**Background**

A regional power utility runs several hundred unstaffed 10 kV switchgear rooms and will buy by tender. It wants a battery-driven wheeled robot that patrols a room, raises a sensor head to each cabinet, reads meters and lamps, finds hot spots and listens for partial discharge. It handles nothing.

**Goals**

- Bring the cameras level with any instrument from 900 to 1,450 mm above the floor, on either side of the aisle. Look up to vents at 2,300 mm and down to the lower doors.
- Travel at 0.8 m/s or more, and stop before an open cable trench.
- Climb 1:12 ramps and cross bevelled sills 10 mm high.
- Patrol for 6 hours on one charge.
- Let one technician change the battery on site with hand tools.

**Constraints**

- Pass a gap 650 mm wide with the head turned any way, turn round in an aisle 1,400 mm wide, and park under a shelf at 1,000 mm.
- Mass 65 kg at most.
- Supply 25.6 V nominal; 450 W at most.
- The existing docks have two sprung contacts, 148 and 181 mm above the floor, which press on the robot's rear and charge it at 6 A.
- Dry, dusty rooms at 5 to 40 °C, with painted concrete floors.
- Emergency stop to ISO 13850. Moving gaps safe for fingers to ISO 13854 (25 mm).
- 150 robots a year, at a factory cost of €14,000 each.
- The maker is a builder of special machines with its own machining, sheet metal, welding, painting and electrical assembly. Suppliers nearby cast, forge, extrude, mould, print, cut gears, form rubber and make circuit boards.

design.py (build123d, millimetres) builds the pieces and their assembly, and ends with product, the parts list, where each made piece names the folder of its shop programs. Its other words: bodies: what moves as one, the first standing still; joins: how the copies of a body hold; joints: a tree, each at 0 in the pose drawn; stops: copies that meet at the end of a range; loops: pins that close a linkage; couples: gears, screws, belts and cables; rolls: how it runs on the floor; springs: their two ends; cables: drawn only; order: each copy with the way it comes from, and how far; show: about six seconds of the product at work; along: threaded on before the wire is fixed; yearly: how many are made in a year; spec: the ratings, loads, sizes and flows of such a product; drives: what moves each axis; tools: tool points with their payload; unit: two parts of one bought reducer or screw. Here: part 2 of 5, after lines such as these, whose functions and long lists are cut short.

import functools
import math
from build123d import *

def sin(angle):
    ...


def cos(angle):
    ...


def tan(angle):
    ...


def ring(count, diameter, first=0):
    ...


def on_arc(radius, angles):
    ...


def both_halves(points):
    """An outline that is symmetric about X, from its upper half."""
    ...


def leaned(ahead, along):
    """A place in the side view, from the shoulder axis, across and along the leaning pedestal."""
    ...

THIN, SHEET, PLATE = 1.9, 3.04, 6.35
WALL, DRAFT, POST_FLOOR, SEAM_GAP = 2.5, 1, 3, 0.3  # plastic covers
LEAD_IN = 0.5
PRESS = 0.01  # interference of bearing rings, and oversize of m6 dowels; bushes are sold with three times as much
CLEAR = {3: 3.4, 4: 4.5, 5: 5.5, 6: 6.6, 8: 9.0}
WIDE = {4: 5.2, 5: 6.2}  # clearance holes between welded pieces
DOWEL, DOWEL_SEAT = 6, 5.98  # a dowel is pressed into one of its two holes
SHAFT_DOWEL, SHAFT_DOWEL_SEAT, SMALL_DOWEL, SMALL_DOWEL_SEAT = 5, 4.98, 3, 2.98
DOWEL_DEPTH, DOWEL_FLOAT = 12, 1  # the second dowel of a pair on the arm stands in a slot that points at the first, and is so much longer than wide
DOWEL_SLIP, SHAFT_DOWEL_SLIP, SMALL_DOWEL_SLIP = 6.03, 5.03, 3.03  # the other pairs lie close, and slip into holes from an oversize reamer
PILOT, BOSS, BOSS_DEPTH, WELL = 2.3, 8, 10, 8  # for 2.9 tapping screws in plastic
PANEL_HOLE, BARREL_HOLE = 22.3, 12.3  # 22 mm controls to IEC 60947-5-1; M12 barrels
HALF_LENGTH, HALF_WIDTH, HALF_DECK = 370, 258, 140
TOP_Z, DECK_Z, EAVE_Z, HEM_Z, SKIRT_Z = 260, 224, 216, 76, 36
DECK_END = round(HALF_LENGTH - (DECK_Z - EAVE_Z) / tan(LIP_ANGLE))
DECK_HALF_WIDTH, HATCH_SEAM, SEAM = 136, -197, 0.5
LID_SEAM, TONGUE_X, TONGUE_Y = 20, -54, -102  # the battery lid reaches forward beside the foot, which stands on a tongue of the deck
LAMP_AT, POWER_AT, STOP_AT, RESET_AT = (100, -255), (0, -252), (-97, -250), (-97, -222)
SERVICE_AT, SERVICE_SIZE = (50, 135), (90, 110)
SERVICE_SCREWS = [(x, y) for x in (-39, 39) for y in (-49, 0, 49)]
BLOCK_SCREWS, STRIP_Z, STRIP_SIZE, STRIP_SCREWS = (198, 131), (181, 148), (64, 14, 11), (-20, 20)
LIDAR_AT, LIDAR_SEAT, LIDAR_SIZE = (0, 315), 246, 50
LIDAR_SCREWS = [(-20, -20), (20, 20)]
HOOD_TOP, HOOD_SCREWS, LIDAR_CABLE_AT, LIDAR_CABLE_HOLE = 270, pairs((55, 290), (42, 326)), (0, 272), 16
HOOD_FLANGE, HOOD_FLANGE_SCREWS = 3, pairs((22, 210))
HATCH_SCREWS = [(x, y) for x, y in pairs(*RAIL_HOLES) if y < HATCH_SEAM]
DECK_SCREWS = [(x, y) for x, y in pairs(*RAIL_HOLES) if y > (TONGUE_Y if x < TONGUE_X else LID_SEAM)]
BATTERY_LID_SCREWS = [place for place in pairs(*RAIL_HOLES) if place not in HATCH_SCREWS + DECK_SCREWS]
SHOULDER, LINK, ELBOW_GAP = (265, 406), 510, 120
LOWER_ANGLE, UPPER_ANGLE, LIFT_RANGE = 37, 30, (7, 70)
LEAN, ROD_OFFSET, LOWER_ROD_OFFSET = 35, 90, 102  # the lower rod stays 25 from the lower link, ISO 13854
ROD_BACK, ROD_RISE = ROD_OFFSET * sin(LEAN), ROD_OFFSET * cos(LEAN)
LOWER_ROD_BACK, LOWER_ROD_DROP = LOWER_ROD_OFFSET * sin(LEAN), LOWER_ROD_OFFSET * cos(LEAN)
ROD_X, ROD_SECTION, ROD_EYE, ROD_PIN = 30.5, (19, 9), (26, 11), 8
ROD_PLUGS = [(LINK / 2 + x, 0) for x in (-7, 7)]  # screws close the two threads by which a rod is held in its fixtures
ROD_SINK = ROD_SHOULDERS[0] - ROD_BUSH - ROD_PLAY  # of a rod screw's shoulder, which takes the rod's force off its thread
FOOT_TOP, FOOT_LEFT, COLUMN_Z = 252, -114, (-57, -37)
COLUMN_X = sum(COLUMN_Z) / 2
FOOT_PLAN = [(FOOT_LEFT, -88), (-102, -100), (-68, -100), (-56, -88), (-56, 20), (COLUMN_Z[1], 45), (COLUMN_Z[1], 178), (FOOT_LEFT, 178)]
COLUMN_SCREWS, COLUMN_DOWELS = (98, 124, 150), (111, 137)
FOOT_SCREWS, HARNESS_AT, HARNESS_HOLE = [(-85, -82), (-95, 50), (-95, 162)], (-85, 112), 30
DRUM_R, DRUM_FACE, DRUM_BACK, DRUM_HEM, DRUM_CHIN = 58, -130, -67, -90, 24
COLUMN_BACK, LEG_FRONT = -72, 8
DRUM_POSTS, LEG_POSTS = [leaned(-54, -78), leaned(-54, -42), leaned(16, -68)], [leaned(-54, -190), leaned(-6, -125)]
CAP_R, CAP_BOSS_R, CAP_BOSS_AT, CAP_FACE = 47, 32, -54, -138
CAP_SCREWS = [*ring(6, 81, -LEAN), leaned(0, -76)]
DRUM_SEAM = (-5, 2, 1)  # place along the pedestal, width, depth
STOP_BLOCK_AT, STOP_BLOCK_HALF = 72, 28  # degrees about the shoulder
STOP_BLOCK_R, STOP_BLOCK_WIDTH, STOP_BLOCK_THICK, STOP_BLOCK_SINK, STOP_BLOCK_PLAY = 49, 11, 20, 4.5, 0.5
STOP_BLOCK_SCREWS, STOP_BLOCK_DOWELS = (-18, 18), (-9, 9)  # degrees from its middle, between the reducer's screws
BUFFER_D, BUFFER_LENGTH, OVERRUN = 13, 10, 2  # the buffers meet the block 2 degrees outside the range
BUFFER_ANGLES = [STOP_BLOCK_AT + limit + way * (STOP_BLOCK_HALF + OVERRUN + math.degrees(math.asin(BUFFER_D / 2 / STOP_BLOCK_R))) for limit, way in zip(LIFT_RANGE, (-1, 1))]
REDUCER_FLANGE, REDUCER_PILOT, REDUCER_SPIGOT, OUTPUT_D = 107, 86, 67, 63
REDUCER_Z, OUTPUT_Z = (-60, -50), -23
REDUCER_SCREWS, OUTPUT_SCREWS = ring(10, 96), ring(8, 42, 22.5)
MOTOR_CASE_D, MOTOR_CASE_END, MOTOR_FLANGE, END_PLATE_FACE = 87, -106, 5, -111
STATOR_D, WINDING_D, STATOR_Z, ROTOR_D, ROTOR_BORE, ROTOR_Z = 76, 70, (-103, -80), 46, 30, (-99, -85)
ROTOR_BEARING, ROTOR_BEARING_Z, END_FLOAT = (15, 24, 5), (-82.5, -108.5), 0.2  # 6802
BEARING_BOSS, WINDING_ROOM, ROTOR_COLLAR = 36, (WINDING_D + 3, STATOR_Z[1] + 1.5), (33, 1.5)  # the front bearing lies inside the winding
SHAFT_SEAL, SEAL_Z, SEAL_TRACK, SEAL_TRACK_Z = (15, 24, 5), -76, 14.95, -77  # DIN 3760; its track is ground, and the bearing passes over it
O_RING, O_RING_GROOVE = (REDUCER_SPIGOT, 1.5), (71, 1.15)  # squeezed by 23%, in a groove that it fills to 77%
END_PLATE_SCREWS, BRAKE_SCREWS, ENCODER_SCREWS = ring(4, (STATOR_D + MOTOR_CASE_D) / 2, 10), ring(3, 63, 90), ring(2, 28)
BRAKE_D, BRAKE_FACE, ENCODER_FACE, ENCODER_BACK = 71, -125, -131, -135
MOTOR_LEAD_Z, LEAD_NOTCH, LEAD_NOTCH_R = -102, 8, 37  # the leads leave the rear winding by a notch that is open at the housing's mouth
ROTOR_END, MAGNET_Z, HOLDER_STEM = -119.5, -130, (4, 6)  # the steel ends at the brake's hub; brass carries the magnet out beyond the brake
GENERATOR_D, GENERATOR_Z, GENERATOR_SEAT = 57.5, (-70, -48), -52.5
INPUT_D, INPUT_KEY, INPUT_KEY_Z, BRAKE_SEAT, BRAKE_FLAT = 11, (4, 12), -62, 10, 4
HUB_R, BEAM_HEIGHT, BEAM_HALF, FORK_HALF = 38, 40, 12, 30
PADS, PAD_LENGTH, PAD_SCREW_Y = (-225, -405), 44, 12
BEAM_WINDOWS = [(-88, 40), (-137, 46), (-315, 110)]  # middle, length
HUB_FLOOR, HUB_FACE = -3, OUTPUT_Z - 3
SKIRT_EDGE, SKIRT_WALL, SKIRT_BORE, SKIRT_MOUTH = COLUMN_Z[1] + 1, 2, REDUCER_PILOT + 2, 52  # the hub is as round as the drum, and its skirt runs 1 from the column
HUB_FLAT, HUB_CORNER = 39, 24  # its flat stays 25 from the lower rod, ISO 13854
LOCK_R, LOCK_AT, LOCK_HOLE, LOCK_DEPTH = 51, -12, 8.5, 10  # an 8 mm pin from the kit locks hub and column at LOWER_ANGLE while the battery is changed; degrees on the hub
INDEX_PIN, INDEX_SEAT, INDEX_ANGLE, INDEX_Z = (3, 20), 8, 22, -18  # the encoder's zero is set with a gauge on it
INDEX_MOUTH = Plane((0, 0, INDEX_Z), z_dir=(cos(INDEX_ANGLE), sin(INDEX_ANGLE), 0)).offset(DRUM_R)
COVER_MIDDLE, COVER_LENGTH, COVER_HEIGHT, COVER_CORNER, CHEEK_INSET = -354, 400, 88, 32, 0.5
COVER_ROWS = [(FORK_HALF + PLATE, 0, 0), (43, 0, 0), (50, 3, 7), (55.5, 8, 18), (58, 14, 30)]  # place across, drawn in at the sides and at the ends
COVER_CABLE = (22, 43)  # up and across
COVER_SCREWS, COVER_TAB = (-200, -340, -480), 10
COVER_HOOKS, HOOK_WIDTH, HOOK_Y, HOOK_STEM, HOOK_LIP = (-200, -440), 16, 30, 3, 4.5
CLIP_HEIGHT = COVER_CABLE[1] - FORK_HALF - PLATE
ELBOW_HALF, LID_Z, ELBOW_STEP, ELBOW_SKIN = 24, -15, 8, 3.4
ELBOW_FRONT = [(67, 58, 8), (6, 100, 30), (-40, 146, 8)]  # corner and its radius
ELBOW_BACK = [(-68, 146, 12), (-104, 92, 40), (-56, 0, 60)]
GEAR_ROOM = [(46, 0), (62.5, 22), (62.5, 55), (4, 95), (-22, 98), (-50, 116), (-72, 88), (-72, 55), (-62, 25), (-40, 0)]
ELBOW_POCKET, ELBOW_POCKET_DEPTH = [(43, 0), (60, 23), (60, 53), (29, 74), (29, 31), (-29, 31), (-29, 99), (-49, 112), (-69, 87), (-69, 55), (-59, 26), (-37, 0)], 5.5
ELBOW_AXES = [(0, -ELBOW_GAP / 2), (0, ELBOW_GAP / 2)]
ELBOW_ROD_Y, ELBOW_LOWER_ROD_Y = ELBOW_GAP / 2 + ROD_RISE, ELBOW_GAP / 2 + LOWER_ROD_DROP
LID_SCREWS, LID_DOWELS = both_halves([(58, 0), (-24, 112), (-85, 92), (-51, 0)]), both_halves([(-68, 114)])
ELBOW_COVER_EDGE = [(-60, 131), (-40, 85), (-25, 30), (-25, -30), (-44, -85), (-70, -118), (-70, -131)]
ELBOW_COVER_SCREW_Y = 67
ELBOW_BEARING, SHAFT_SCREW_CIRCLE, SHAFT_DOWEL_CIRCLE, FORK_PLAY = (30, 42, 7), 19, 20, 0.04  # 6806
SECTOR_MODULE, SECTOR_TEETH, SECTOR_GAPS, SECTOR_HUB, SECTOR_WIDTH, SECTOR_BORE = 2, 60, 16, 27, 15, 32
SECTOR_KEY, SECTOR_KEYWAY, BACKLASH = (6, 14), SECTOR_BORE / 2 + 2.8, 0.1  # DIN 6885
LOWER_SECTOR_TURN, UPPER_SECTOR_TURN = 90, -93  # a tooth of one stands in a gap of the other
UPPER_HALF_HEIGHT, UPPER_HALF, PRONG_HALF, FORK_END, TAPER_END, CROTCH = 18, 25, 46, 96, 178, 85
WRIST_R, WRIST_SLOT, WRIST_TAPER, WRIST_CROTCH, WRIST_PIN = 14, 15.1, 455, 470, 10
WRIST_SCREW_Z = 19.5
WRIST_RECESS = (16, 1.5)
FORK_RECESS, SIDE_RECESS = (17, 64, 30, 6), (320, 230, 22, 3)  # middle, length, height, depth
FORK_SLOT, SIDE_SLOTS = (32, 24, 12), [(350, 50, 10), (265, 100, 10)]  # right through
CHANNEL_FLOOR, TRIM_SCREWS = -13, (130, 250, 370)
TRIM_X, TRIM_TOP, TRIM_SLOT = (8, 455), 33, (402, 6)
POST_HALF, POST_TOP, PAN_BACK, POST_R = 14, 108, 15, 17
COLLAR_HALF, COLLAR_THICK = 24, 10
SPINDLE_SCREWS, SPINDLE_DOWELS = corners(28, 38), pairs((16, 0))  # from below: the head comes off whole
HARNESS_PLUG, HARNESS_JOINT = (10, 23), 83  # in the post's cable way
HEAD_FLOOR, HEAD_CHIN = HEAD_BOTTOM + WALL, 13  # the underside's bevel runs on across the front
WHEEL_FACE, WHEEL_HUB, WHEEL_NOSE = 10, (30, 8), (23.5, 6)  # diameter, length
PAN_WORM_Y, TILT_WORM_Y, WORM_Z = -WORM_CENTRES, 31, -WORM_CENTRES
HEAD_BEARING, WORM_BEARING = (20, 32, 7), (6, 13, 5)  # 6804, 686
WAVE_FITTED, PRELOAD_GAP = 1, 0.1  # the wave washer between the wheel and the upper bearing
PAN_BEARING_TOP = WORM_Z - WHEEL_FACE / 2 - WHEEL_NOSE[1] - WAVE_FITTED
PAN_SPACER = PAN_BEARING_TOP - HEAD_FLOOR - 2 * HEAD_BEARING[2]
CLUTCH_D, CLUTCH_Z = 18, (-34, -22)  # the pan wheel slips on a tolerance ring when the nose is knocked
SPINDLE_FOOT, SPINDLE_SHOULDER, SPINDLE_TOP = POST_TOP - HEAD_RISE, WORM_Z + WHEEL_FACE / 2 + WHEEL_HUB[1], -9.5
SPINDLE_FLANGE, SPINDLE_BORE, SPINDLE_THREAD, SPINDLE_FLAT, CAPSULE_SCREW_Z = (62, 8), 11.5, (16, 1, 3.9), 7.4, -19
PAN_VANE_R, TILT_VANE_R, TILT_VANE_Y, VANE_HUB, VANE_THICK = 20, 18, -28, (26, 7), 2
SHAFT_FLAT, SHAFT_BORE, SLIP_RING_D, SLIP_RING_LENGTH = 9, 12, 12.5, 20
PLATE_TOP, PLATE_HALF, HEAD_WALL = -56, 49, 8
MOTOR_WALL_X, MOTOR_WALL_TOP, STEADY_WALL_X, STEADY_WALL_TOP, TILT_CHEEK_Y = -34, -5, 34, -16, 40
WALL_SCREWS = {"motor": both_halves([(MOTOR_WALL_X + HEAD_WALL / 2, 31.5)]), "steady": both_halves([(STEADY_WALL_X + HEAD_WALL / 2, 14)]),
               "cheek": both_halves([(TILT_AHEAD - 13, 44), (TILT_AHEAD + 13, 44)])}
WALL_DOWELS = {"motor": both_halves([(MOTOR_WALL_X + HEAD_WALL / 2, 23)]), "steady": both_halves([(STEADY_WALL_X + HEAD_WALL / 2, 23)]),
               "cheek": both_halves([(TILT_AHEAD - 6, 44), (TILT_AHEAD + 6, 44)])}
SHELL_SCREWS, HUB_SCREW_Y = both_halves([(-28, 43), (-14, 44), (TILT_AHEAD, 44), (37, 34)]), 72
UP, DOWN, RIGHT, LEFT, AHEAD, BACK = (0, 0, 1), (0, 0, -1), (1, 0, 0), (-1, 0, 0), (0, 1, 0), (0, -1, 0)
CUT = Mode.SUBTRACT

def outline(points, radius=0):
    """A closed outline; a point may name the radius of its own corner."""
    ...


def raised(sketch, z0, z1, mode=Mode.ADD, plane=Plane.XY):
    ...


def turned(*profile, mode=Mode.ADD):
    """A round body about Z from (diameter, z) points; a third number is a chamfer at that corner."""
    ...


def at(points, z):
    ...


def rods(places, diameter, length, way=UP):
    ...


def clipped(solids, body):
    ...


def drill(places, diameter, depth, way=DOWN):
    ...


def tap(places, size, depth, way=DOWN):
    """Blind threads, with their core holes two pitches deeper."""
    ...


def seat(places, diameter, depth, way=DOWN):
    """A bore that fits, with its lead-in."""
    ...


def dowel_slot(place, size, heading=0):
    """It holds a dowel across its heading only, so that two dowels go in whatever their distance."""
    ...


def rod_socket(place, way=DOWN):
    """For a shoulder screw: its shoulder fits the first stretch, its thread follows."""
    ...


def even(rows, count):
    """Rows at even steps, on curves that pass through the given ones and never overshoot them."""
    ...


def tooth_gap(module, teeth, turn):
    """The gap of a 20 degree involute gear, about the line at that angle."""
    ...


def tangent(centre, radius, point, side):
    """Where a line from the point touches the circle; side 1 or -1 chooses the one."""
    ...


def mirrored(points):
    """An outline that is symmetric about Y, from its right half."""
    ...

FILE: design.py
def make_contact_strip():
    """Its face is +Y, with ramps on which the dock's springs run up."""
    length, width, thick = STRIP_SIZE
    with BuildPart() as part:
        raised(outline(mirrored([(length / 2, 0), (length / 2, thick - 4, 2), (length / 2 - 5, thick, 4)])), -width / 2, width / 2)
        tap([(x, 0, 0) for x in (*STRIP_SCREWS, 0)], 4, 7.7, AHEAD)
    return part.part


def deck_plate_flat():
    with BuildSketch() as blank:
        add(outline([(DECK_HALF_WIDTH, LID_SEAM), *mirrored([(DECK_HALF_WIDTH, DECK_END - SEAM)]), (-DECK_HALF_WIDTH, TONGUE_Y), (TONGUE_X, TONGUE_Y, 10), (TONGUE_X, LID_SEAM)], 2))
        with Locations(DECK_SCREWS):
            Circle(WIDE[5] / 2, mode=CUT)
        with Locations(*FOOT_SCREWS, *[(COLUMN_X, y) for y in COLUMN_SCREWS]):
            Circle(CLEAR[8] / 2, mode=CUT)
        with Locations(HARNESS_AT):
            Circle(HARNESS_HOLE / 2, mode=CUT)
        with Locations(LIDAR_CABLE_AT):
            Circle(LIDAR_CABLE_HOLE / 2, mode=CUT)
        with Locations(SERVICE_AT):
            RectangleRounded(SERVICE_SIZE[0] - 26, SERVICE_SIZE[1] - 20, 8, mode=CUT)
    return blank.sketch, PLATE, []


def make_deck_plate():
    with BuildPart() as part:
        extrude(deck_plate_flat()[0], amount=PLATE, dir=UP)
        drill(at(HOOD_SCREWS, PLATE), CLEAR[3], PLATE)
        drill([(SERVICE_AT[0] + x, SERVICE_AT[1] + y, PLATE) for x, y in SERVICE_SCREWS], 3, PLATE)
        drill(at(HOOD_FLANGE_SCREWS, PLATE), 4, PLATE)
    return part.part


def battery_lid_flat():
    """Over the battery and the release levers of both wheel brakes."""
    x, y, front = TONGUE_X + 2 * SEAM, TONGUE_Y - 2 * SEAM, LID_SEAM - 2 * SEAM
    with BuildSketch() as blank:
        add(outline([*mirrored([(-DECK_HALF_WIDTH, HATCH_SEAM)]), (DECK_HALF_WIDTH, front), (x, front), (x, y, 10 + 2 * SEAM), (-DECK_HALF_WIDTH, y)], 2))
        with Locations(BATTERY_LID_SCREWS):
            Circle(WIDE[5] / 2, mode=CUT)
    return blank.sketch, PLATE, []


def make_battery_lid():
    with BuildPart() as part:
        extrude(battery_lid_flat()[0], amount=PLATE, dir=UP)
    return part.part


def hatch_flat():
    with BuildSketch() as blank:
        add(outline(mirrored([(DECK_HALF_WIDTH, SEAM - DECK_END), (DECK_HALF_WIDTH, HATCH_SEAM - 2 * SEAM)]), 2))
        with Locations(HATCH_SCREWS):
            Circle(WIDE[5] / 2, mode=CUT)
        with Locations(LAMP_AT, POWER_AT, STOP_AT):
            Circle(PANEL_HOLE / 2, mode=CUT)
        with Locations(RESET_AT):
            Circle(BARREL_HOLE / 2, mode=CUT)
    return blank.sketch, PLATE, []


def make_hatch():
    with BuildPart() as part:
        extrude(hatch_flat()[0], amount=PLATE, dir=UP)
    return part.part


def service_cover_flat():
    with BuildSketch() as blank:
        RectangleRounded(*SERVICE_SIZE, 8)
        with Locations(SERVICE_SCREWS):
            Circle(CLEAR[3] / 2, mode=CUT)
    return blank.sketch, THIN, []


def make_service_cover():
    with BuildPart() as part:
        extrude(service_cover_flat()[0], amount=THIN, dir=UP)
    return part.part


def hood_body(inset):
    low = [(55, 240), (88, 273), (88, 335), (56, 367)]
    high = [(31, 280), (44, 293), (44, 335), (32, 347)]
    wires = []
    for points, z in ((low, EAVE_Z), (high, HOOD_TOP - inset)):
        wire = Wire.make_polygon(at(mirrored(points), z))
        wires.append(wire.offset_2d(-1.3 * inset, Kind.INTERSECTION) if inset else wire)
    return Solid.make_loft(wires, ruled=True)


def make_lidar_hood():
    """Faceted guard and seat of the lidar; it lies in the robot's own frame."""
    x, y = LIDAR_AT
    well = LIDAR_SIZE / 2 + 0.5
    with BuildPart() as part:
        add(hood_body(0))
        raised(outline(mirrored([(34, HOOD_FLANGE_SCREWS[0][1] - 12, 10), (55, 255)])), DECK_Z, DECK_Z + HOOD_FLANGE)
        drill(at(HOOD_FLANGE_SCREWS, DECK_Z), CLEAR[4], HOOD_FLANGE, UP)
        add(hood_body(WALL), mode=CUT)
        add(hood_body(WALL / 2).intersect(Solid.make_box(2 * well + 2 * WALL, 90, 40, Plane((x - well - WALL, y - well - WALL, LIDAR_SEAT - 4)))).solids())
        add(clipped(rods(at(HOOD_SCREWS, EAVE_Z), BOSS, 50), hood_body(WALL / 2)))
        raised(outline(mirrored([(well, y - well), (well, HALF_LENGTH)])), LIDAR_SEAT, HOOD_TOP, CUT)
        raised(outline([(200, 200), (200, DECK_Z), (DECK_END + 1, DECK_Z), (HALF_LENGTH + 1, EAVE_Z), (HALF_LENGTH + 1, 200)]), -100, 100, CUT, Plane.YZ)
        drill(at(HOOD_SCREWS, DECK_Z), PILOT, 12, UP)
        drill([(x + a, y + b, LIDAR_SEAT) for a, b in LIDAR_SCREWS], CLEAR[3], 4)
        drill([(x, y - well + 1, LIDAR_SEAT + 9)], 12, 5, BACK)
    return part.part


# Pedestal


def make_foot():
    with BuildPart() as part:
        raised(outline(FOOT_PLAN, 8), 0, FOOT_TOP - DECK_Z)
        with BuildSketch(Plane((-85, -18, 0))):
            RectangleRounded(46, 100, 10)
        extrude(amount=FOOT_TOP - DECK_Z - 4, mode=CUT)
        drill(at([HARNESS_AT], 0), HARNESS_HOLE + 8, FOOT_TOP - DECK_Z, UP)
        drill([(COLUMN_X, y, 0) for y in COLUMN_SCREWS], CLEAR[8], FOOT_TOP - DECK_Z, UP)
        drill([(COLUMN_X, y, 0) for y in COLUMN_DOWELS], DOWEL_SEAT, FOOT_TOP - DECK_Z, UP)
        tap(at(FOOT_SCREWS, 0), 8, 17, UP)
    return part.part


def on_foot(ahead, above=0):
    """Where the pedestal's edge, so far ahead of its middle line, meets the foot."""
    drop = FOOT_TOP + above - SHOULDER[1]
    return ahead / cos(LEAN) + drop * tan(LEAN), drop


def drum_outline(inset, back, lower):
    """The drum, its flat top out to the back, and the given lower corners."""
    radius, corner = DRUM_R - inset, leaned(back + inset, -2 - inset)
    with BuildSketch() as sketch:
        Circle(radius)
        add(outline([tangent((0, 0), radius, corner, -1), (*corner, 4), *lower, tangent((0, 0), radius, lower[-1][:2], 1)]))
    return sketch.sketch


def stop_block_holes(angles, turn=0):
    return on_arc(STOP_BLOCK_R, [turn + angle for angle in angles])


def make_stop_block():
    """Ends the lift both ways, inside the hub of the lower beam; its dowels take the blow"""
    inner, outer = (STOP_BLOCK_R + side * STOP_BLOCK_WIDTH / 2 for side in (-1, 1))
    screws, dowels = (at(stop_block_holes(angles), STOP_BLOCK_THICK) for angles in (STOP_BLOCK_SCREWS, STOP_BLOCK_DOWELS))
    with BuildPart() as part:
        with BuildSketch():
            add(outline(both_halves([(0, 0), (outer + 1, (outer + 1) * tan(STOP_BLOCK_HALF))])))
            Circle(outer, mode=Mode.INTERSECT)
            Circle(inner, mode=CUT)
        extrude(amount=STOP_BLOCK_THICK)
        drill(screws, CLEAR[4], STOP_BLOCK_THICK)
        drill(screws, 7.5, STOP_BLOCK_SINK)
        drill(dowels, SHAFT_DOWEL_SLIP, STOP_BLOCK_THICK)
    return part.part


def make_column():
    left, right = COLUMN_Z
    bottom = FOOT_TOP - SHOULDER[1]
    with BuildPart() as part:
        raised(drum_outline(0, COLUMN_BACK, [on_foot(COLUMN_BACK), on_foot(LEG_FRONT), (*leaned(LEG_FRONT, -125), 40)]), left, right)
        drill([(0, 0, left)], REDUCER_FLANGE + 1, REDUCER_Z[1] - left, UP)
        seat([(0, 0, REDUCER_Z[1])], REDUCER_PILOT, right - REDUCER_Z[1], UP)
        drill(at(REDUCER_SCREWS, REDUCER_Z[1]), 5, right - REDUCER_Z[1], UP)
        drill(at(DRUM_POSTS + LEG_POSTS, right), CLEAR[3], right - left)
        drill(at(DRUM_POSTS + LEG_POSTS, right), 6.5, right - left - 4)
        drill([(-LOWER_ROD_BACK, -LOWER_ROD_DROP, right)], ROD_PIN, ROD_SINK)
        drill([(-LOWER_ROD_BACK, -LOWER_ROD_DROP, right)], 6, right - left)
        drill(at(on_arc(LOCK_R, [LOCK_AT - LOWER_ANGLE]), right), LOCK_HOLE, LOCK_DEPTH)
        for angles, diameter in ((STOP_BLOCK_SCREWS, 4), (STOP_BLOCK_DOWELS, SHAFT_DOWEL_SEAT)):
            drill(at(stop_block_holes(angles, STOP_BLOCK_AT), right), diameter, right - REDUCER_Z[1])
        tap([(y - SHOULDER[0], bottom, COLUMN_X) for y in COLUMN_SCREWS], 8, 18, AHEAD)
        drill([(y - SHOULDER[0], bottom, COLUMN_X) for y in COLUMN_DOWELS], DOWEL_SLIP, 12, AHEAD)
        with BuildSketch(Plane.XY.offset(left)):  # lightening pocket
            add(outline([leaned(-62, -92), leaned(-62, -174), leaned(-42, -174), leaned(-18, -146), leaned(-18, -92)], 8))
        extrude(amount=15, mode=CUT)
    return part.part


def corner_rail(play, top=-2):
    """The black rail along the drum's upper rear edge; top: where its back ends, along the pedestal."""
    return outline([leaned(DRUM_BACK - play, -9 - play), leaned(DRUM_BACK + 6 + play, -9 - play), leaned(DRUM_BACK + 6 + play, 3 + play), leaned(DRUM_BACK - play, top)])


def make_leg_cover():
    top = DRUM_HEM - 0.3
    with BuildPart() as part:
        with BuildSketch(Plane(origin=(*leaned(0, top), 0), x_dir=(*leaned(1, 0), 0), z_dir=(*leaned(0, -1), 0))):
            for inset, mode in ((0, Mode.ADD), (WALL, CUT)):
                back, front, side = DRUM_BACK + inset, LEG_FRONT - inset, FOOT_LEFT + inset
                add(outline([(back, COLUMN_Z[0]), (back, side + 9 - inset / 2, 3), (back + 9 - inset / 2, side, 3), (front - 9 + inset / 2, side, 3), (front, side + 9 - inset / 2, 3), (front, COLUMN_Z[0])]), mode=mode)
        extrude(amount=160)
        split(bisect_by=Plane((0, on_foot(0, 0.3)[1], 0), z_dir=AHEAD))
        tongue = [leaned(DRUM_BACK + a, s) for a, s in ((1, top - 10), (WALL + 3, top - 10), (WALL + 3, -5), (WALL + 0.4, -5), (WALL + 0.4, top), (1, top))]
        raised(outline(tongue), FOOT_LEFT + 12, COLUMN_Z[0])
        raised(corner_rail(0), DRUM_FACE + 9, COLUMN_Z[0])
        add(rods(at(LEG_POSTS, FOOT_LEFT + 1), BOSS, COLUMN_Z[0] - FOOT_LEFT - 1))
        drill(at(LEG_POSTS, COLUMN_Z[0]), PILOT, 12)
    return part.part


def drum_body(inset):
    with BuildPart() as body:
        lower = [(*leaned(DRUM_BACK + inset, DRUM_HEM + inset), 8 - inset), (*leaned(DRUM_CHIN - inset, DRUM_HEM + inset), 14 - inset)]
        raised(drum_outline(inset, DRUM_BACK, lower), DRUM_FACE + inset, COLUMN_Z[0])
        chamfer(body.edges().group_by(Axis.Z)[0], 3.5 - inset / 2)
    return body.part


def make_drum_cover():
    with BuildPart() as part:
        add(drum_body(0))
        add(drum_body(WALL), mode=CUT)
        raised(outline([leaned(a, s) for a, s in ((DRUM_BACK + WALL, DRUM_HEM - 1), (LEG_FRONT - WALL, DRUM_HEM - 1), (LEG_FRONT - WALL, DRUM_HEM + 9), (DRUM_BACK + WALL, DRUM_HEM + 9))]), FOOT_LEFT + WALL, COLUMN_Z[0], CUT)
        raised(corner_rail(0.4, top=7), DRUM_FACE + 8.6, COLUMN_Z[0], CUT)  # the top wall ends square at the rail
        along, width, depth = DRUM_SEAM
        for start, end in ((DRUM_BACK, 1 - CAP_R), (CAP_R - 1, DRUM_R)):
            raised(outline([leaned(*corner) for corner in ((start, along), (end, along), (end, along + width), (start, along + width))]), DRUM_FACE, DRUM_FACE + depth, CUT)
        raised(outline([leaned(DRUM_BACK + a, along + b) for a, b in ((0, 0), (depth, 0), (depth, width), (0, width))]), DRUM_FACE, DRUM_FACE + 9, CUT)
        add(rods(at(DRUM_POSTS, DRUM_FACE + 1), BOSS, COLUMN_Z[0] - DRUM_FACE - 1))
        add(rods(at(CAP_SCREWS, DRUM_FACE + 1), BOSS - 1, 9))
        drill(at(DRUM_POSTS, COLUMN_Z[0]), PILOT, 12)
        drill(at(CAP_SCREWS, DRUM_FACE), PILOT, 10, UP)
        drill([(0, 0, DRUM_FACE)], BRAKE_D, WALL, UP)
        drill([(*leaned(0, -46), DRUM_FACE)], 30, WALL, UP)
        with BuildSketch(Plane(origin=(-40, 36, COLUMN_Z[0]), z_dir=(-0.2, 1, 0), x_dir=DOWN)):  # the harness leaves here
            SlotOverall(52, 9)
        extrude(amount=20, mode=CUT)
    return part.part


def cap_outline(inset):
    big, small = CAP_R - inset, CAP_BOSS_R - inset
    angle = math.degrees(math.asin((big - small) / CAP_BOSS_AT))
    with BuildSketch() as sketch:
        Circle(big)
        with Locations(leaned(0, CAP_BOSS_AT)):
            Circle(small)
        add(outline([leaned(a, s) for a, s in mirrored([(small * cos(angle), CAP_BOSS_AT + small * sin(angle)), (big * cos(angle), big * sin(angle))])]))
    return sketch.sketch


def make_drum_cap():
    boss = leaned(0, CAP_BOSS_AT)
    with BuildPart() as part:
        raised(cap_outline(0), CAP_FACE, DRUM_FACE)
        fillet(part.edges().group_by(Axis.Z)[0], 2.5)
        add(rods([(*boss, CAP_FACE - 3)], 2 * CAP_BOSS_R - 6, 4))
        fillet(part.edges().group_by(Axis.Z)[0], 2)
        raised(cap_outline(WALL), CAP_FACE + WALL, DRUM_FACE, CUT)
        drill([(*boss, CAP_FACE + WALL)], 2 * CAP_BOSS_R - 12, 3)
        add(rods(at(CAP_SCREWS, CAP_FACE + 0.5), BOSS + 2, DRUM_FACE - CAP_FACE - 0.5))
        drill(at(CAP_SCREWS, DRUM_FACE), CLEAR[3], 12)
        drill(at(CAP_SCREWS, CAP_FACE + 2), 6.2, 6)
    return part.part


# Lift drive


def lead_notch(z0, z1):
    """The way out for the motor's leads, down the pedestal."""
    with BuildSketch() as notch:
        SlotCenterPoint(leaned(0, -MOTOR_CASE_D / 2), leaned(0, -LEAD_NOTCH_R), LEAD_NOTCH)
    raised(notch.sketch, z0, z1, CUT)


def make_motor_housing():
    """Holds the stator and the front bearing, centres on the reducer, and shuts its grease in with an O-ring and a shaft seal"""
    face, bearing, (room, floor), (groove, depth), recess = REDUCER_Z[0], ROTOR_BEARING_Z[0], WINDING_ROOM, O_RING_GROOVE, SEAL_Z + SHAFT_SEAL[2]
    with BuildPart() as part:
        turned((groove, face), (REDUCER_FLANGE, face, LEAD_IN), (REDUCER_FLANGE, face - MOTOR_FLANGE, LEAD_IN), (MOTOR_CASE_D, face - MOTOR_FLANGE),
               (MOTOR_CASE_D, MOTOR_CASE_END, LEAD_IN), (STATOR_D, MOTOR_CASE_END, LEAD_IN), (STATOR_D, ROTOR_Z[1]), (room, ROTOR_Z[1]), (room, floor), (BEARING_BOSS, floor), (BEARING_BOSS, bearing),
               (ROTOR_BEARING[1] - PRESS, bearing, LEAD_IN), (ROTOR_BEARING[1] - PRESS, bearing + ROTOR_BEARING[2]), (21, bearing + ROTOR_BEARING[2]), (21, SEAL_Z),
               (SHAFT_SEAL[1], SEAL_Z), (SHAFT_SEAL[1], recess, LEAD_IN), (56, recess), (56, face - 5.5), (REDUCER_SPIGOT, face - 5.5), (REDUCER_SPIGOT, face - depth, 0.3), (groove, face - depth))
        drill(at(REDUCER_SCREWS, face), CLEAR[5], MOTOR_FLANGE)
        tap(at(END_PLATE_SCREWS, MOTOR_CASE_END), 3, 9, UP)
        lead_notch(MOTOR_CASE_END, MOTOR_CASE_END + LEAD_NOTCH)
    return part.part


def make_end_plate():
    """Holds the rear bearing and the brake"""
    bearing = ROTOR_BEARING_Z[1]
    inner, spigot = bearing + ROTOR_BEARING[2], STATOR_D - 0.1
    with BuildPart() as part:
        turned((21, END_PLATE_FACE), (MOTOR_CASE_D, END_PLATE_FACE, LEAD_IN), (MOTOR_CASE_D, MOTOR_CASE_END), (spigot, MOTOR_CASE_END), (spigot, inner, LEAD_IN),
               (ROTOR_BEARING[1] - PRESS, inner, LEAD_IN), (ROTOR_BEARING[1] - PRESS, bearing - END_FLOAT), (21, bearing - END_FLOAT))
        drill(at(END_PLATE_SCREWS, END_PLATE_FACE), CLEAR[3], MOTOR_CASE_END - END_PLATE_FACE, UP)
        drill(at(BRAKE_SCREWS, END_PLATE_FACE), 3, inner - END_PLATE_FACE, UP)
        lead_notch(MOTOR_CASE_END, inner)
    return part.part


def key_seat(radius, z, key, depth):
    """A DIN 6885 key seat on the +X side of a shaft."""
    with BuildSketch(Plane((radius - depth, 0, z), x_dir=UP, z_dir=RIGHT)) as sketch:
        SlotOverall(key[1], key[0])
    extrude(sketch.sketch, amount=depth + 1, mode=CUT)


def flat(level, z0, z1):
    """A flat on the +X side of a shaft."""
    add(Solid.make_box(5, 30, z1 - z0, Plane((level, -15, z0))), mode=CUT)


def make_rotor_shaft():
    """Carries wave generator, rotor, brake hub and the magnet's holder"""
    journal, (front, rear), end, nose = ROTOR_BEARING[0] + PRESS, ROTOR_BEARING_Z, ROTOR_END, GENERATOR_SEAT - 0.5
    collar, back = ROTOR_COLLAR[0], ROTOR_Z[1] + ROTOR_COLLAR[1]
    with BuildPart() as part:
        turned((0, end), (BRAKE_SEAT - 0.03, end, LEAD_IN), (BRAKE_SEAT - 0.03, rear - 1), (journal, rear - 1, LEAD_IN), (journal, rear + 5), (17.5, rear + 5), (17.5, ROTOR_Z[0] - 1),
               (ROTOR_BORE - 0.04, ROTOR_Z[0] - 1, LEAD_IN), (ROTOR_BORE - 0.04, ROTOR_Z[1]), (collar, ROTOR_Z[1]), (collar, back), (17.5, back), (17.5, front),
               (journal, front), (journal, SEAL_TRACK_Z), (SEAL_TRACK, SEAL_TRACK_Z), (SEAL_TRACK, GENERATOR_Z[0], LEAD_IN),
               (INPUT_D - 0.03, GENERATOR_Z[0]), (INPUT_D - 0.03, nose, LEAD_IN), (0, nose))
        tap([(0, 0, nose)], 4, 8)
        key_seat(INPUT_D / 2, INPUT_KEY_Z, INPUT_KEY, 2.5)
        flat(BRAKE_FLAT, end, END_PLATE_FACE)
        drill([(0, 0, end)], HOLDER_STEM[0], HOLDER_STEM[1] + 1.5, UP)
    return part.part


def make_magnet_holder():
    """Brass: the encoder's magnet lies 8 mm from the shaft's steel, and outside the brake"""
    (stem, length), end = HOLDER_STEM, MAGNET_Z + 0.5
    with BuildPart() as part:
        turned((0, end), (8.5, end, 0.3), (8.5, ROTOR_END), (stem - 0.04, ROTOR_END), (stem - 0.04, ROTOR_END + length, 0.3), (0, ROTOR_END + length))
        drill([(0, 0, end)], 6.1, 2, UP)
    return part.part


# Lower stage


def between_buffers(radius):
    first, last = BUFFER_ANGLES
    return Edge.make_three_point_arc(*on_arc(radius, (first, (first + last) / 2, last)))


def stop_groove():
    """The stop block's track in the hub; each end holds a buffer"""
    with BuildSketch() as groove:
        SlotArc(between_buffers(STOP_BLOCK_R), STOP_BLOCK_WIDTH + 2 * STOP_BLOCK_PLAY)
        with Locations(on_arc(STOP_BLOCK_R, BUFFER_ANGLES)):
            Circle(BUFFER_D / 2)
    return groove.sketch


def beam_slot():
    return dowel_slot((PADS[1], 0), DOWEL)


def make_lower_beam():
    half, end = BEAM_HEIGHT / 2, PADS[-1] - PAD_LENGTH / 2
    with BuildPart() as part:
        with BuildSketch(Plane.XY.offset(-BEAM_HALF)) as web:
            Circle(HUB_R)
            add(outline([(0, half), (end, half), (end, -half), (0, -half)]))
            fillet([v for v in web.vertices() if abs(abs(v.Y) - half) < 0.01 and end < v.X - 1 < 0], 30)
            for middle, length in BEAM_WINDOWS:
                with Locations((middle, 0)):
                    RectangleRounded(length, BEAM_HEIGHT - 18, 8, mode=CUT)
        extrude(amount=2 * BEAM_HALF)
        with BuildSketch(Plane.XY.offset(-FORK_HALF)):
            with Locations([(x, 0) for x in PADS]):
                Rectangle(PAD_LENGTH, BEAM_HEIGHT)
        extrude(amount=2 * FORK_HALF)
        with BuildSketch(Plane.XY.offset(SKIRT_EDGE)) as hub:
            Circle(DRUM_R)
            with Locations((0, -HUB_FLAT)):
                Rectangle(2 * DRUM_R, DRUM_R, align=(Align.CENTER, Align.MAX), mode=CUT)
            fillet(hub.vertices().group_by(Axis.Y)[0], HUB_CORNER)
        extrude(amount=-BEAM_HALF - SKIRT_EDGE)
        with BuildSketch(Plane.XY.offset(SKIRT_EDGE)):  # over the reducer's nose, and wider where the stop block runs
            Circle(SKIRT_BORE / 2)
            SlotArc(between_buffers(DRUM_R - SKIRT_WALL - 10), 20)
            Rectangle(SKIRT_MOUTH, DRUM_R, align=(Align.CENTER, Align.MAX))
        extrude(amount=HUB_FACE - SKIRT_EDGE, mode=CUT)
        raised(stop_groove(), HUB_FACE, HUB_FACE + BUFFER_LENGTH, CUT)
        seat([(0, 0, HUB_FACE)], OUTPUT_D, OUTPUT_Z - HUB_FACE, UP)
        drill([(0, 0, BEAM_HALF)], 60, BEAM_HALF - HUB_FLOOR)
        raised(outline(both_halves([(0, HUB_R + 1), (HUB_R + 1, HUB_R + 1)])), HUB_FLOOR, BEAM_HALF, CUT)
        drill(at(OUTPUT_SCREWS, HUB_FLOOR), CLEAR[8], HUB_FLOOR - OUTPUT_Z)
        for side in (1, -1):
            tap([(x, y, side * FORK_HALF) for x in PADS for y in (-PAD_SCREW_Y, PAD_SCREW_Y)], 6, 13, (0, 0, -side))
            drill([(PADS[0], 0, side * FORK_HALF)], DOWEL, DOWEL_DEPTH, (0, 0, -side))
            raised(beam_slot(), side * FORK_HALF, side * (FORK_HALF - DOWEL_DEPTH), CUT)
        drill([INDEX_MOUTH.origin], SMALL_DOWEL_SEAT, INDEX_SEAT + 1, -INDEX_MOUTH.z_dir)
        drill(at(on_arc(LOCK_R, [LOCK_AT]), -BEAM_HALF), LOCK_HOLE, -BEAM_HALF - SKIRT_EDGE)
    return part.part


def shaft_screws(sector_turn, link_turn):
    """The screws of an elbow shaft, as its link sees them."""
    return ring(4, SHAFT_SCREW_CIRCLE, sector_turn - link_turn + 45)


def shaft_dowels(sector_turn, link_turn):
    """The two dowels that clock a link to its shaft and carry the torque."""
    return ring(2, SHAFT_DOWEL_CIRCLE, sector_turn - link_turn)

def lower_cheek_flat():
    with BuildSketch() as blank:
        with Locations((COVER_MIDDLE, 0)):
            RectangleRounded(COVER_LENGTH - 2 * CHEEK_INSET, COVER_HEIGHT - 2 * CHEEK_INSET, COVER_CORNER - CHEEK_INSET)
        with Locations([(x, y) for x in PADS for y in (-PAD_SCREW_Y, PAD_SCREW_Y)]):
            Circle(CLEAR[6] / 2, mode=CUT)
        with Locations([(x, -COVER_HEIGHT / 2) for x in COVER_SCREWS]):
            Rectangle(COVER_TAB + 1, 2 * WALL, mode=CUT)
        with Locations([(x, HOOK_Y + (HOOK_STEM - HOOK_LIP) / 2 - 0.2) for x in COVER_HOOKS]):
            RectangleRounded(HOOK_WIDTH + 3, HOOK_STEM + HOOK_LIP + 1.2, 1, mode=CUT)
    return blank.sketch, PLATE, []


def make_lower_cheek():
    with BuildPart() as part:
        extrude(lower_cheek_flat()[0], amount=PLATE, dir=UP)
        drill([(x - LINK, y, PLATE) for x, y in shaft_screws(LOWER_SECTOR_TURN, -LOWER_ANGLE)], CLEAR[5], PLATE)
        drill([(x - LINK, y, PLATE) for x, y in shaft_dowels(LOWER_SECTOR_TURN, -LOWER_ANGLE)], SHAFT_DOWEL_SEAT, PLATE)
        drill([(x, 0, PLATE) for x in PADS], DOWEL_SEAT, PLATE)
        tap([(x, WALL - COVER_HEIGHT / 2, PLATE / 2) for x in COVER_SCREWS], 3, 7.5, AHEAD)
    return part.part


@functools.cache
def cover_body(wall):
    rows = [(z - wall * k / (len(COVER_ROWS) - 1) - (k == 0) * wall, side + wall * (1 - k / 8), end + wall) for k, (z, side, end) in enumerate(COVER_ROWS)]
    wires = []
    for z, side, end in even(rows, 9):
        with BuildSketch(Plane((COVER_MIDDLE, 0, z))) as section:
            RectangleRounded(COVER_LENGTH - 2 * end, COVER_HEIGHT - 2 * side, COVER_CORNER - 0.8 * side)
        wires.append(section.sketch.wire())
    return Solid.make_loft(wires)


def lower_cover(side):
    with BuildPart() as part:
        add(cover_body(0))
        add(cover_body(WALL), mode=CUT)
        screws = [(x, -COVER_HEIGHT / 2 - 1, FORK_HALF + PLATE / 2) for x in COVER_SCREWS]
        add([Solid.make_box(COVER_TAB, WALL + 0.5, PLATE + 4, Plane((x - COVER_TAB / 2, y + 0.5, FORK_HALF))) for x, y, _ in screws])
        drill(screws, CLEAR[3], WALL + 1, AHEAD)
        back, behind, face, wall = HOOK_Y + HOOK_STEM, FORK_HALF - 0.2, FORK_HALF + PLATE + 0.3, COVER_HEIGHT / 2 - 1.5
        hook = outline([(HOOK_Y, behind - WALL), (back + HOOK_LIP, behind - WALL), (back + HOOK_LIP, behind - 0.8), (back + 2, behind), (back, behind), (back, face), (wall, face), (wall, face + 6), (HOOK_Y, face + 6)])
        for x in COVER_HOOKS:  # behind the cheek; the screws below keep them hooked
            raised(hook, x - HOOK_WIDTH / 2, x + HOOK_WIDTH / 2, plane=Plane.YZ)
        if side < 0:  # the harness runs under the left cover
            with BuildSketch(Plane((COVER_MIDDLE, COVER_CABLE[0], FORK_HALF + PLATE), x_dir=UP, z_dir=RIGHT)) as notch:
                SlotCenterToCenter(2 * CLIP_HEIGHT, 8)
            extrude(notch.sketch, amount=COVER_LENGTH / 2 + 1, both=True, mode=CUT)
            mirror(about=Plane.XY, mode=Mode.REPLACE)
    return part.part


def make_left_cover():
    return lower_cover(-1)


def make_right_cover():
    return lower_cover(1)


def make_parallel_rod():
    (height, thick), (eye, width) = ROD_SECTION, ROD_EYE
    with BuildPart() as part:
        with BuildSketch(Plane.XY.offset(-width / 2)) as side:
            with Locations((LINK / 2, 0)):
                Rectangle(LINK, height)
            with Locations((0, 0), (LINK, 0)):
                Circle(eye / 2)
            fillet([v for v in side.vertices() if abs(abs(v.Y) - height / 2) < 0.01], 20)
        extrude(amount=width)
        with Locations((LINK / 2, 0, width / 2), (LINK / 2, 0, -width / 2)):
            Box(LINK - 80, eye, width - thick, mode=CUT)
        seat([(0, 0, width / 2), (LINK, 0, width / 2)], ROD_PIN + 2, width)
        drill(at(ROD_PLUGS, thick / 2), 3, thick)
    return part.part


# Elbow


def elbow_outline(skin):
    """skin: how far the back is set in, for the cover. The lowest corners follow the lower rod's pivot."""
    back, drop, lowest = LOWER_ROD_BACK - ROD_BACK, LOWER_ROD_DROP - ROD_RISE, -ELBOW_BACK[0][1]
    points = both_halves([*ELBOW_FRONT, *[(x + skin, y, r) for x, y, r in ELBOW_BACK]])
    return outline([(x - back, y - drop, r) if y == lowest else (x, y, r) for x, y, r in points])


def elbow_cover_screws(skin):
    """Mouth and direction of the two screws in the elbow's back."""
    (x0, y0, _), (x1, y1, _) = ELBOW_BACK[2], ELBOW_BACK[1]
    normal = Vector(y1 - y0, x0 - x1, 0).normalized()
    mouth = Vector(x0 + (x1 - x0) * ELBOW_COVER_SCREW_Y / y1, ELBOW_COVER_SCREW_Y, 0) + normal * skin * normal.X
    return [((mouth.X, way * mouth.Y, -2), (normal.X, way * normal.Y, 0)) for way in (1, -1)]


def make_elbow_housing():
    with BuildPart() as part:
        raised(elbow_outline(0), ELBOW_STEP, ELBOW_HALF)
        raised(elbow_outline(ELBOW_SKIN), LID_Z, ELBOW_STEP)
        raised(outline(both_halves(GEAR_ROOM), 8), LID_Z, -LID_Z, CUT)
        raised(outline(both_halves(ELBOW_POCKET), 8), -LID_Z, ELBOW_POCKET_DEPTH - LID_Z, CUT)
        seat(at(ELBOW_AXES, -LID_Z), ELBOW_BEARING[1] - PRESS, ELBOW_BEARING[2], UP)
        drill(at(ELBOW_AXES, ELBOW_HALF), ELBOW_BEARING[1] - 5, ELBOW_HALF)
        tap(at(LID_SCREWS, LID_Z), 4, 10, UP)
        drill(at(LID_DOWELS, LID_Z), DOWEL_SEAT, 10, UP)
        rod_socket((-LOWER_ROD_BACK, -ELBOW_LOWER_ROD_Y, LID_Z), UP)
        rod_socket((-ROD_BACK, ELBOW_ROD_Y, ELBOW_HALF))
        for mouth, way in elbow_cover_screws(ELBOW_SKIN):
            tap([mouth], 3, 7, way)
    return part.part


def lid_slot():
    """For the upper dowel, under the cover."""
    return dowel_slot(LID_DOWELS[0], DOWEL, 90)


def make_elbow_lid():
    thick = LID_Z + ELBOW_HALF
    with BuildPart() as part:
        raised(elbow_outline(ELBOW_SKIN), -ELBOW_HALF, LID_Z)
        raised(outline(both_halves(ELBOW_POCKET), 8), LID_Z - ELBOW_POCKET_DEPTH, LID_Z, CUT)
        seat(at(ELBOW_AXES, LID_Z), ELBOW_BEARING[1] - PRESS, ELBOW_BEARING[2] + END_FLOAT)
        drill(at(ELBOW_AXES, LID_Z), ELBOW_BEARING[1] - 5, thick)
        drill(at(LID_SCREWS, LID_Z), CLEAR[4], thick)
        drill(at(LID_SCREWS, -ELBOW_HALF), 8, 4.5, UP)
        drill(at(LID_DOWELS[1:], LID_Z), DOWEL, thick)
        raised(lid_slot(), -ELBOW_HALF, LID_Z, CUT)
        drill([(-LOWER_ROD_BACK, -ELBOW_LOWER_ROD_Y, LID_Z)], ROD_PIN, thick)
    return part.part


def make_elbow_cover():
    with BuildPart() as part:
        raised(elbow_outline(0), -ELBOW_HALF - 3, ELBOW_STEP - 0.3)
        fillet(part.edges().group_by(Axis.Z)[0], 5)
        raised(elbow_outline(ELBOW_SKIN), -ELBOW_HALF - 0.3, ELBOW_STEP, CUT)
        raised(outline([*[(x, y, 25 if abs(y) < 100 else 0) for x, y in ELBOW_COVER_EDGE], (-120, ELBOW_COVER_EDGE[-1][1]), (-120, ELBOW_COVER_EDGE[0][1])]), -ELBOW_HALF - 4, ELBOW_STEP, Mode.INTERSECT)
        for mouth, way in elbow_cover_screws(0):
            drill([mouth], CLEAR[3], ELBOW_SKIN, way)
    return part.part


def shaft_slot():
    return dowel_slot(shaft_dowels(0, 0)[1], SHAFT_DOWEL)


def make_elbow_shaft():
    """Joins a link to its gear sector"""
    journal, half = ELBOW_BEARING[0] + PRESS, SECTOR_WIDTH / 2
    with BuildPart() as part:
        turned((0, -FORK_HALF), (journal, -FORK_HALF, LEAD_IN), (journal, LID_Z), (SECTOR_BORE + 0.06, LID_Z, LEAD_IN), (SECTOR_BORE + 0.06, half), (37, half), (37, half + 3),
               (33, half + 3), (33, -LID_Z), (journal, -LID_Z), (journal, FORK_HALF, LEAD_IN), (0, FORK_HALF))
        key_seat(SECTOR_BORE / 2, -0.5, SECTOR_KEY, 3.5)
        for side in (1, -1):
            tap(at(ring(4, SHAFT_SCREW_CIRCLE, 45), side * FORK_HALF), 5, 12, (0, 0, -side))
            drill(at(shaft_dowels(0, 0)[:1], side * FORK_HALF), SHAFT_DOWEL, DOWEL_DEPTH, (0, 0, -side))
            raised(shaft_slot(), side * FORK_HALF, side * (FORK_HALF - DOWEL_DEPTH), CUT)
    return part.part


def sector_blank():
    tip, half = SECTOR_MODULE * (SECTOR_TEETH / 2 + 1), 180 / SECTOR_TEETH * (SECTOR_GAPS - 1)
    ends = [(tip * cos(half), way * tip * sin(half)) for way in (-1, 1)]
    roots = [((tip - 7) * cos(half), way * (tip - 7) * sin(half)) for way in (-1, 1)]
    touch = [tangent((0, 0), SECTOR_HUB, root, way) for root, way in zip(roots, (-1, 1))]
    with BuildSketch() as blank:
        with BuildLine():
            ThreePointArc(ends[0], (tip, 0), ends[1])
            Polyline(ends[1], roots[1], touch[1])
            ThreePointArc(touch[1], (-SECTOR_HUB, 0), touch[0])
            Polyline(touch[0], roots[0], ends[0])
        make_face()
        fillet([blank.vertices().sort_by_distance((*root, 0))[0] for root in roots], 8)
    return blank.sketch


def make_gear_sector(teeth=True):
    """Two of them open both stages by the same angle"""
    half = SECTOR_WIDTH / 2
    with BuildPart() as part:
        raised(sector_blank(), -half, half)
        seat([(0, 0, half)], SECTOR_BORE, SECTOR_WIDTH)
        if teeth:
            with BuildSketch(Plane.XY.offset(-half)):
                add([tooth_gap(SECTOR_MODULE, SECTOR_TEETH, (k - (SECTOR_GAPS - 1) / 2) * 360 / SECTOR_TEETH) for k in range(SECTOR_GAPS)])
                Rectangle(SECTOR_KEYWAY, SECTOR_KEY[0], align=(Align.MIN, Align.CENTER))
            extrude(amount=SECTOR_WIDTH, mode=CUT)
    return part.part


# Upper stage

TOP_VIEW = Plane(origin=(0, 0, 0), x_dir=RIGHT, z_dir=AHEAD)  # of an arm piece: its normal is the piece's Y


def upper_plan(start, end, inset=0):
    """The forked link from above."""
    prong, neck, slot = PRONG_HALF - inset, UPPER_HALF - inset, FORK_HALF + FORK_PLAY + inset
    half = [(CROTCH + inset, slot, 8 + inset), (start, slot, 0), (start, prong, 0), (FORK_END, prong, 40), (TAPER_END, neck, 40), (end, neck, 0)]
    if end > WRIST_CROTCH:
        half += [(end, WRIST_SLOT, 0), (WRIST_CROTCH, WRIST_SLOT, 8)]
    return outline(both_halves(half))


def upper_side():
    """The link from the side: round at both pivots, and slimmer at the wrist."""
    knee = (WRIST_TAPER, UPPER_HALF_HEIGHT)
    with BuildSketch() as side:
        add(outline(both_halves([(0, UPPER_HALF_HEIGHT), knee, tangent((LINK, 0), WRIST_R, knee, -1)])))
        Circle(UPPER_HALF_HEIGHT)
        with Locations((LINK, 0)):
            Circle(WRIST_R)
    return side.sketch


def upper_channel():
    return outline(both_halves([(CROTCH + 12, PRONG_HALF - 9), (TAPER_END, UPPER_HALF - 7), (WRIST_CROTCH - 18, UPPER_HALF - 7)]), 8)


def make_upper_link():
    with BuildPart() as part:
        raised(upper_plan(-UPPER_HALF_HEIGHT - 1, LINK + WRIST_R + 1), -UPPER_HALF_HEIGHT - 1, UPPER_HALF_HEIGHT + 1, plane=TOP_VIEW)
        raised(upper_side(), -PRONG_HALF - 1, PRONG_HALF + 1, Mode.INTERSECT)
        raised(upper_channel(), CHANNEL_FLOOR, UPPER_HALF_HEIGHT, CUT, TOP_VIEW)
        for (middle, length, height, depth), face in ((FORK_RECESS, PRONG_HALF), (SIDE_RECESS, UPPER_HALF)):
            with BuildSketch(Plane((middle, 0, face - depth)), Plane((middle, 0, -face))):
                SlotOverall(length, height)
            extrude(amount=depth, mode=CUT)
        with BuildSketch():
            for middle, length, height in (FORK_SLOT, *SIDE_SLOTS):
                with Locations((middle, 0)):
                    SlotOverall(length, height)
        extrude(amount=PRONG_HALF, both=True, mode=CUT)
        drill(at(shaft_screws(UPPER_SECTOR_TURN, UPPER_ANGLE), PRONG_HALF), CLEAR[5], 2 * PRONG_HALF)
        drill(at(shaft_dowels(UPPER_SECTOR_TURN, UPPER_ANGLE), PRONG_HALF), SHAFT_DOWEL_SEAT, 2 * PRONG_HALF)
        drill([(LINK, 0, UPPER_HALF)], WRIST_PIN, 2 * UPPER_HALF)
        for side in (1, -1):
            drill([(LINK, 0, side * UPPER_HALF)], *WRIST_RECESS, (0, 0, -side))
        drill([(LINK, 0, side * WRIST_SCREW_Z) for side in (1, -1)], 4, WRIST_R, RIGHT)
        drill([(x, CHANNEL_FLOOR, 0) for x in TRIM_SCREWS], CLEAR[3], UPPER_HALF_HEIGHT + CHANNEL_FLOOR, BACK)
    return part.part


def trim_body(inset):
    start, end, top = TRIM_X[0] + inset, TRIM_X[1] - 2 * inset, TRIM_TOP - inset
    with BuildPart() as body:
        raised(upper_plan(start, end, inset), UPPER_HALF_HEIGHT, top, plane=TOP_VIEW)
        fillet([e for e in body.edges().group_by(Axis.Y)[-1] if start + 1 < e.center().X < end - 1], 7 - inset)
        raised(outline([(start, 0), (start, top - 6), (start + 30, top + 1, 40), (end - 35, top + 1, 60), (end, UPPER_HALF_HEIGHT + 3 - inset), (end, 0)]), -PRONG_HALF - 1, PRONG_HALF + 1, Mode.INTERSECT)
    return body.part


def make_upper_trim():
    with BuildPart() as part:
        add(trim_body(0))
        add(trim_body(2), mode=CUT)
        add(rods([(x, CHANNEL_FLOOR, 0) for x in TRIM_SCREWS], BOSS, TRIM_TOP - 1 - CHANNEL_FLOOR, AHEAD))
        drill([(x, CHANNEL_FLOOR, 0) for x in TRIM_SCREWS], PILOT, 12, AHEAD)
        with BuildSketch(Plane((TRIM_X[0] - 1, UPPER_HALF_HEIGHT, -(FORK_HALF + PRONG_HALF) / 2), x_dir=AHEAD, z_dir=RIGHT)):
            SlotCenterToCenter(7, 7.5)
        extrude(amount=6, mode=CUT)
        with BuildSketch(Plane((TRIM_SLOT[0], TRIM_TOP - 4, TRIM_SLOT[1]), x_dir=RIGHT, z_dir=AHEAD)):
            SlotOverall(30, HARNESS_PLUG[0] + 2)
        extrude(amount=5, mode=CUT)
    return part.part


def make_post():
    front, back, lug = COLLAR_HALF - PAN_BACK, -COLLAR_HALF - PAN_BACK, ROD_EYE[0] / 2
    with BuildPart() as part:
        with BuildSketch(Plane.XY.offset(-POST_HALF)):
            add(outline([(POST_R, 0), (POST_R, 25, 20), (front, 45, 20), (front, POST_TOP), (back, POST_TOP), (back, ROD_RISE + lug, 6), (-ROD_BACK, ROD_RISE + lug),
                         (-ROD_BACK, ROD_RISE - lug), (back, ROD_RISE - lug, 6), (back, 25, 20), tangent((0, 0), POST_R, (back, 25), 1)]))
            Circle(POST_R)
            with Locations((-ROD_BACK, ROD_RISE)):
                Circle(lug)
        extrude(amount=2 * POST_HALF)
        add(rods([(-ROD_BACK, ROD_RISE, POST_HALF)], 2 * lug, ELBOW_HALF - POST_HALF))
        raised(outline([(back, POST_TOP - COLLAR_THICK), (front, POST_TOP - COLLAR_THICK), (front, POST_TOP), (back, POST_TOP)]), -COLLAR_HALF, COLLAR_HALF)
        raised(outline([(back, 30), (back, POST_TOP), (-80, POST_TOP), (-80, 30)]), -POST_HALF, 0, CUT)
        raised(outline([(6 - PAN_BACK, POST_TOP + 8), (-6 - PAN_BACK, POST_TOP + 8), (-6 - PAN_BACK, 49, 10), (back - 8, 49), (back - 8, 37), (6 - PAN_BACK, 37, 22)]), -HARNESS_PLUG[0] / 2, COLLAR_HALF, CUT)  # cable way
        seat([(0, 0, POST_HALF)], WRIST_PIN + 2, 2 * POST_HALF)
        rod_socket((-ROD_BACK, ROD_RISE, ELBOW_HALF))
        drill([(x - PAN_BACK, POST_TOP, z) for x, z in SPINDLE_SCREWS], CLEAR[4], COLLAR_THICK, BACK)
        drill([(x - PAN_BACK, POST_TOP, z) for x, z in SPINDLE_DOWELS], SMALL_DOWEL_SEAT, 7, BACK)
    return part.part


# Pan and tilt gear


def make_pan_spindle():
    """Its flange shows under the head; it slides through both bearings, the slip ring sits in its bore, and the flat on its thread clocks the vane."""
    (across, thick), journal, thread, bore = SPINDLE_FLANGE, HEAD_BEARING[0] - 0.02, SPINDLE_THREAD[0], SLIP_RING_D + 0.1
    flange = SPINDLE_FOOT + thick
    with BuildPart() as part:
        turned((SPINDLE_BORE, SPINDLE_FOOT, LEAD_IN), (across, SPINDLE_FOOT, 1), (across, flange, LEAD_IN), (23.5, flange), (23.5, HEAD_FLOOR), (journal, HEAD_FLOOR),
               (journal, CLUTCH_Z[0], LEAD_IN), (CLUTCH_D, CLUTCH_Z[0]), (CLUTCH_D, SPINDLE_SHOULDER, 0.3), (thread, SPINDLE_SHOULDER), (thread, SPINDLE_TOP, LEAD_IN),
               (bore, SPINDLE_TOP, LEAD_IN), (bore, SPINDLE_TOP - SLIP_RING_LENGTH), (SPINDLE_BORE, SPINDLE_TOP - SLIP_RING_LENGTH))
        flat(SPINDLE_FLAT, SPINDLE_SHOULDER, SPINDLE_TOP)
        drill([(CLUTCH_D / 2, 0, CAPSULE_SCREW_Z)], 3, CLUTCH_D / 2, LEFT)
        drill(at(SPINDLE_SCREWS, flange), 4, thick)
        drill(at(SPINDLE_DOWELS, flange), SMALL_DOWEL_SLIP, thick)
    return part.part


def pan_vane_flat():
    """A half moon under the spindle's nut: its edge is straight ahead, and light or dark tells the side. It also holds the wheel down"""
    with BuildSketch() as bore:
        Circle(SPINDLE_THREAD[0] / 2 + 0.1)
        split(bisect_by=Plane.YZ.offset(SPINDLE_FLAT + 0.1), keep=Keep.BOTTOM)
    with BuildSketch() as blank:
        Circle(PAN_VANE_R)
        split(bisect_by=Plane.XZ, keep=Keep.BOTTOM)
        Circle(VANE_HUB[0] / 2)
        add(bore.sketch, mode=CUT)
    return blank.sketch, THIN, []


def make_pan_vane():
    with BuildPart() as part:
        extrude(pan_vane_flat()[0], amount=THIN, dir=UP)
    return part.part


def make_tilt_vane():
    """A half moon on the cross shaft, whose edge is upright; z is the head's y"""
    (hub, length), bore, back, face = VANE_HUB, HEAD_BEARING[0], TILT_VANE_Y - VANE_THICK / 2, TILT_VANE_Y + VANE_THICK / 2
    with BuildPart() as part:
        turned((bore, back - length, LEAD_IN), (hub, back - length, LEAD_IN), (hub, back), (2 * TILT_VANE_R, back), (2 * TILT_VANE_R, face), (bore, face))
        with BuildSketch(Plane.XY.offset(back)) as gap:
            add(outline(both_halves([(0, 30), (30, 30)])))
            Circle(hub / 2, mode=CUT)
            fillet(gap.vertices().sort_by_distance((0, 0, back))[:3].group_by(Axis.X)[0], 1.7)
        extrude(amount=VANE_THICK, mode=CUT)
        drill([(hub / 2, 0, back - length / 2)], 3, hub / 2, LEFT)
    return part.part


def make_pan_spacer():
    """Keeps the pan bearings apart"""
    bore, outside = HEAD_BEARING[1] - 4, HEAD_BEARING[1] - 0.2
    with BuildPart() as part:
        turned((bore, 0), (outside, 0), (outside, PAN_SPACER, 0.3), (bore, PAN_SPACER))
    return part.part


def make_inner_spacer():
    """Shorter than the outer one: the wave washer preloads the balls, and this takes the force when the wheel is pressed on"""
    bore, length = HEAD_BEARING[0] + 0.1, PAN_SPACER - PRELOAD_GAP
    with BuildPart() as part:
        turned((bore, 0), (WHEEL_NOSE[0], 0), (WHEEL_NOSE[0], length), (bore, length, 0.3))
    return part.part


def make_head_plate():
    """Base of the pan and tilt gear; its front corners clear the rounds inside the shell"""
    top = PAN_BEARING_TOP + 2
    screws = [p for places in WALL_SCREWS.values() for p in places]
    with BuildPart() as part:
        raised(outline(both_halves([(MOTOR_WALL_X, PLATE_HALF, 4), (STEADY_WALL_X + HEAD_WALL, PLATE_HALF, 8)])), HEAD_FLOOR, PLATE_TOP)
        add(rods([(0, 0, PLATE_TOP)], HEAD_BEARING[1] + 6, top - PLATE_TOP))
        seat([(0, 0, HEAD_FLOOR)], HEAD_BEARING[1] - PRESS, PAN_BEARING_TOP - HEAD_FLOOR, UP)
        drill([(0, 0, top)], HEAD_BEARING[1] - 3, 2)
        drill(at(screws, PLATE_TOP), CLEAR[3], PLATE_TOP - HEAD_FLOOR)
        drill(at(screws, HEAD_FLOOR), 6, 4.5, UP)
        drill(at(SHELL_SCREWS, PLATE_TOP), 3, PLATE_TOP - HEAD_FLOOR)
        drill(at([p for places in WALL_DOWELS.values() for p in places], PLATE_TOP), SMALL_DOWEL_SEAT, PLATE_TOP - HEAD_FLOOR)
    return part.part


WORM_AXES = [(PAN_WORM_Y, WORM_Z), (TILT_WORM_Y, WORM_Z)]
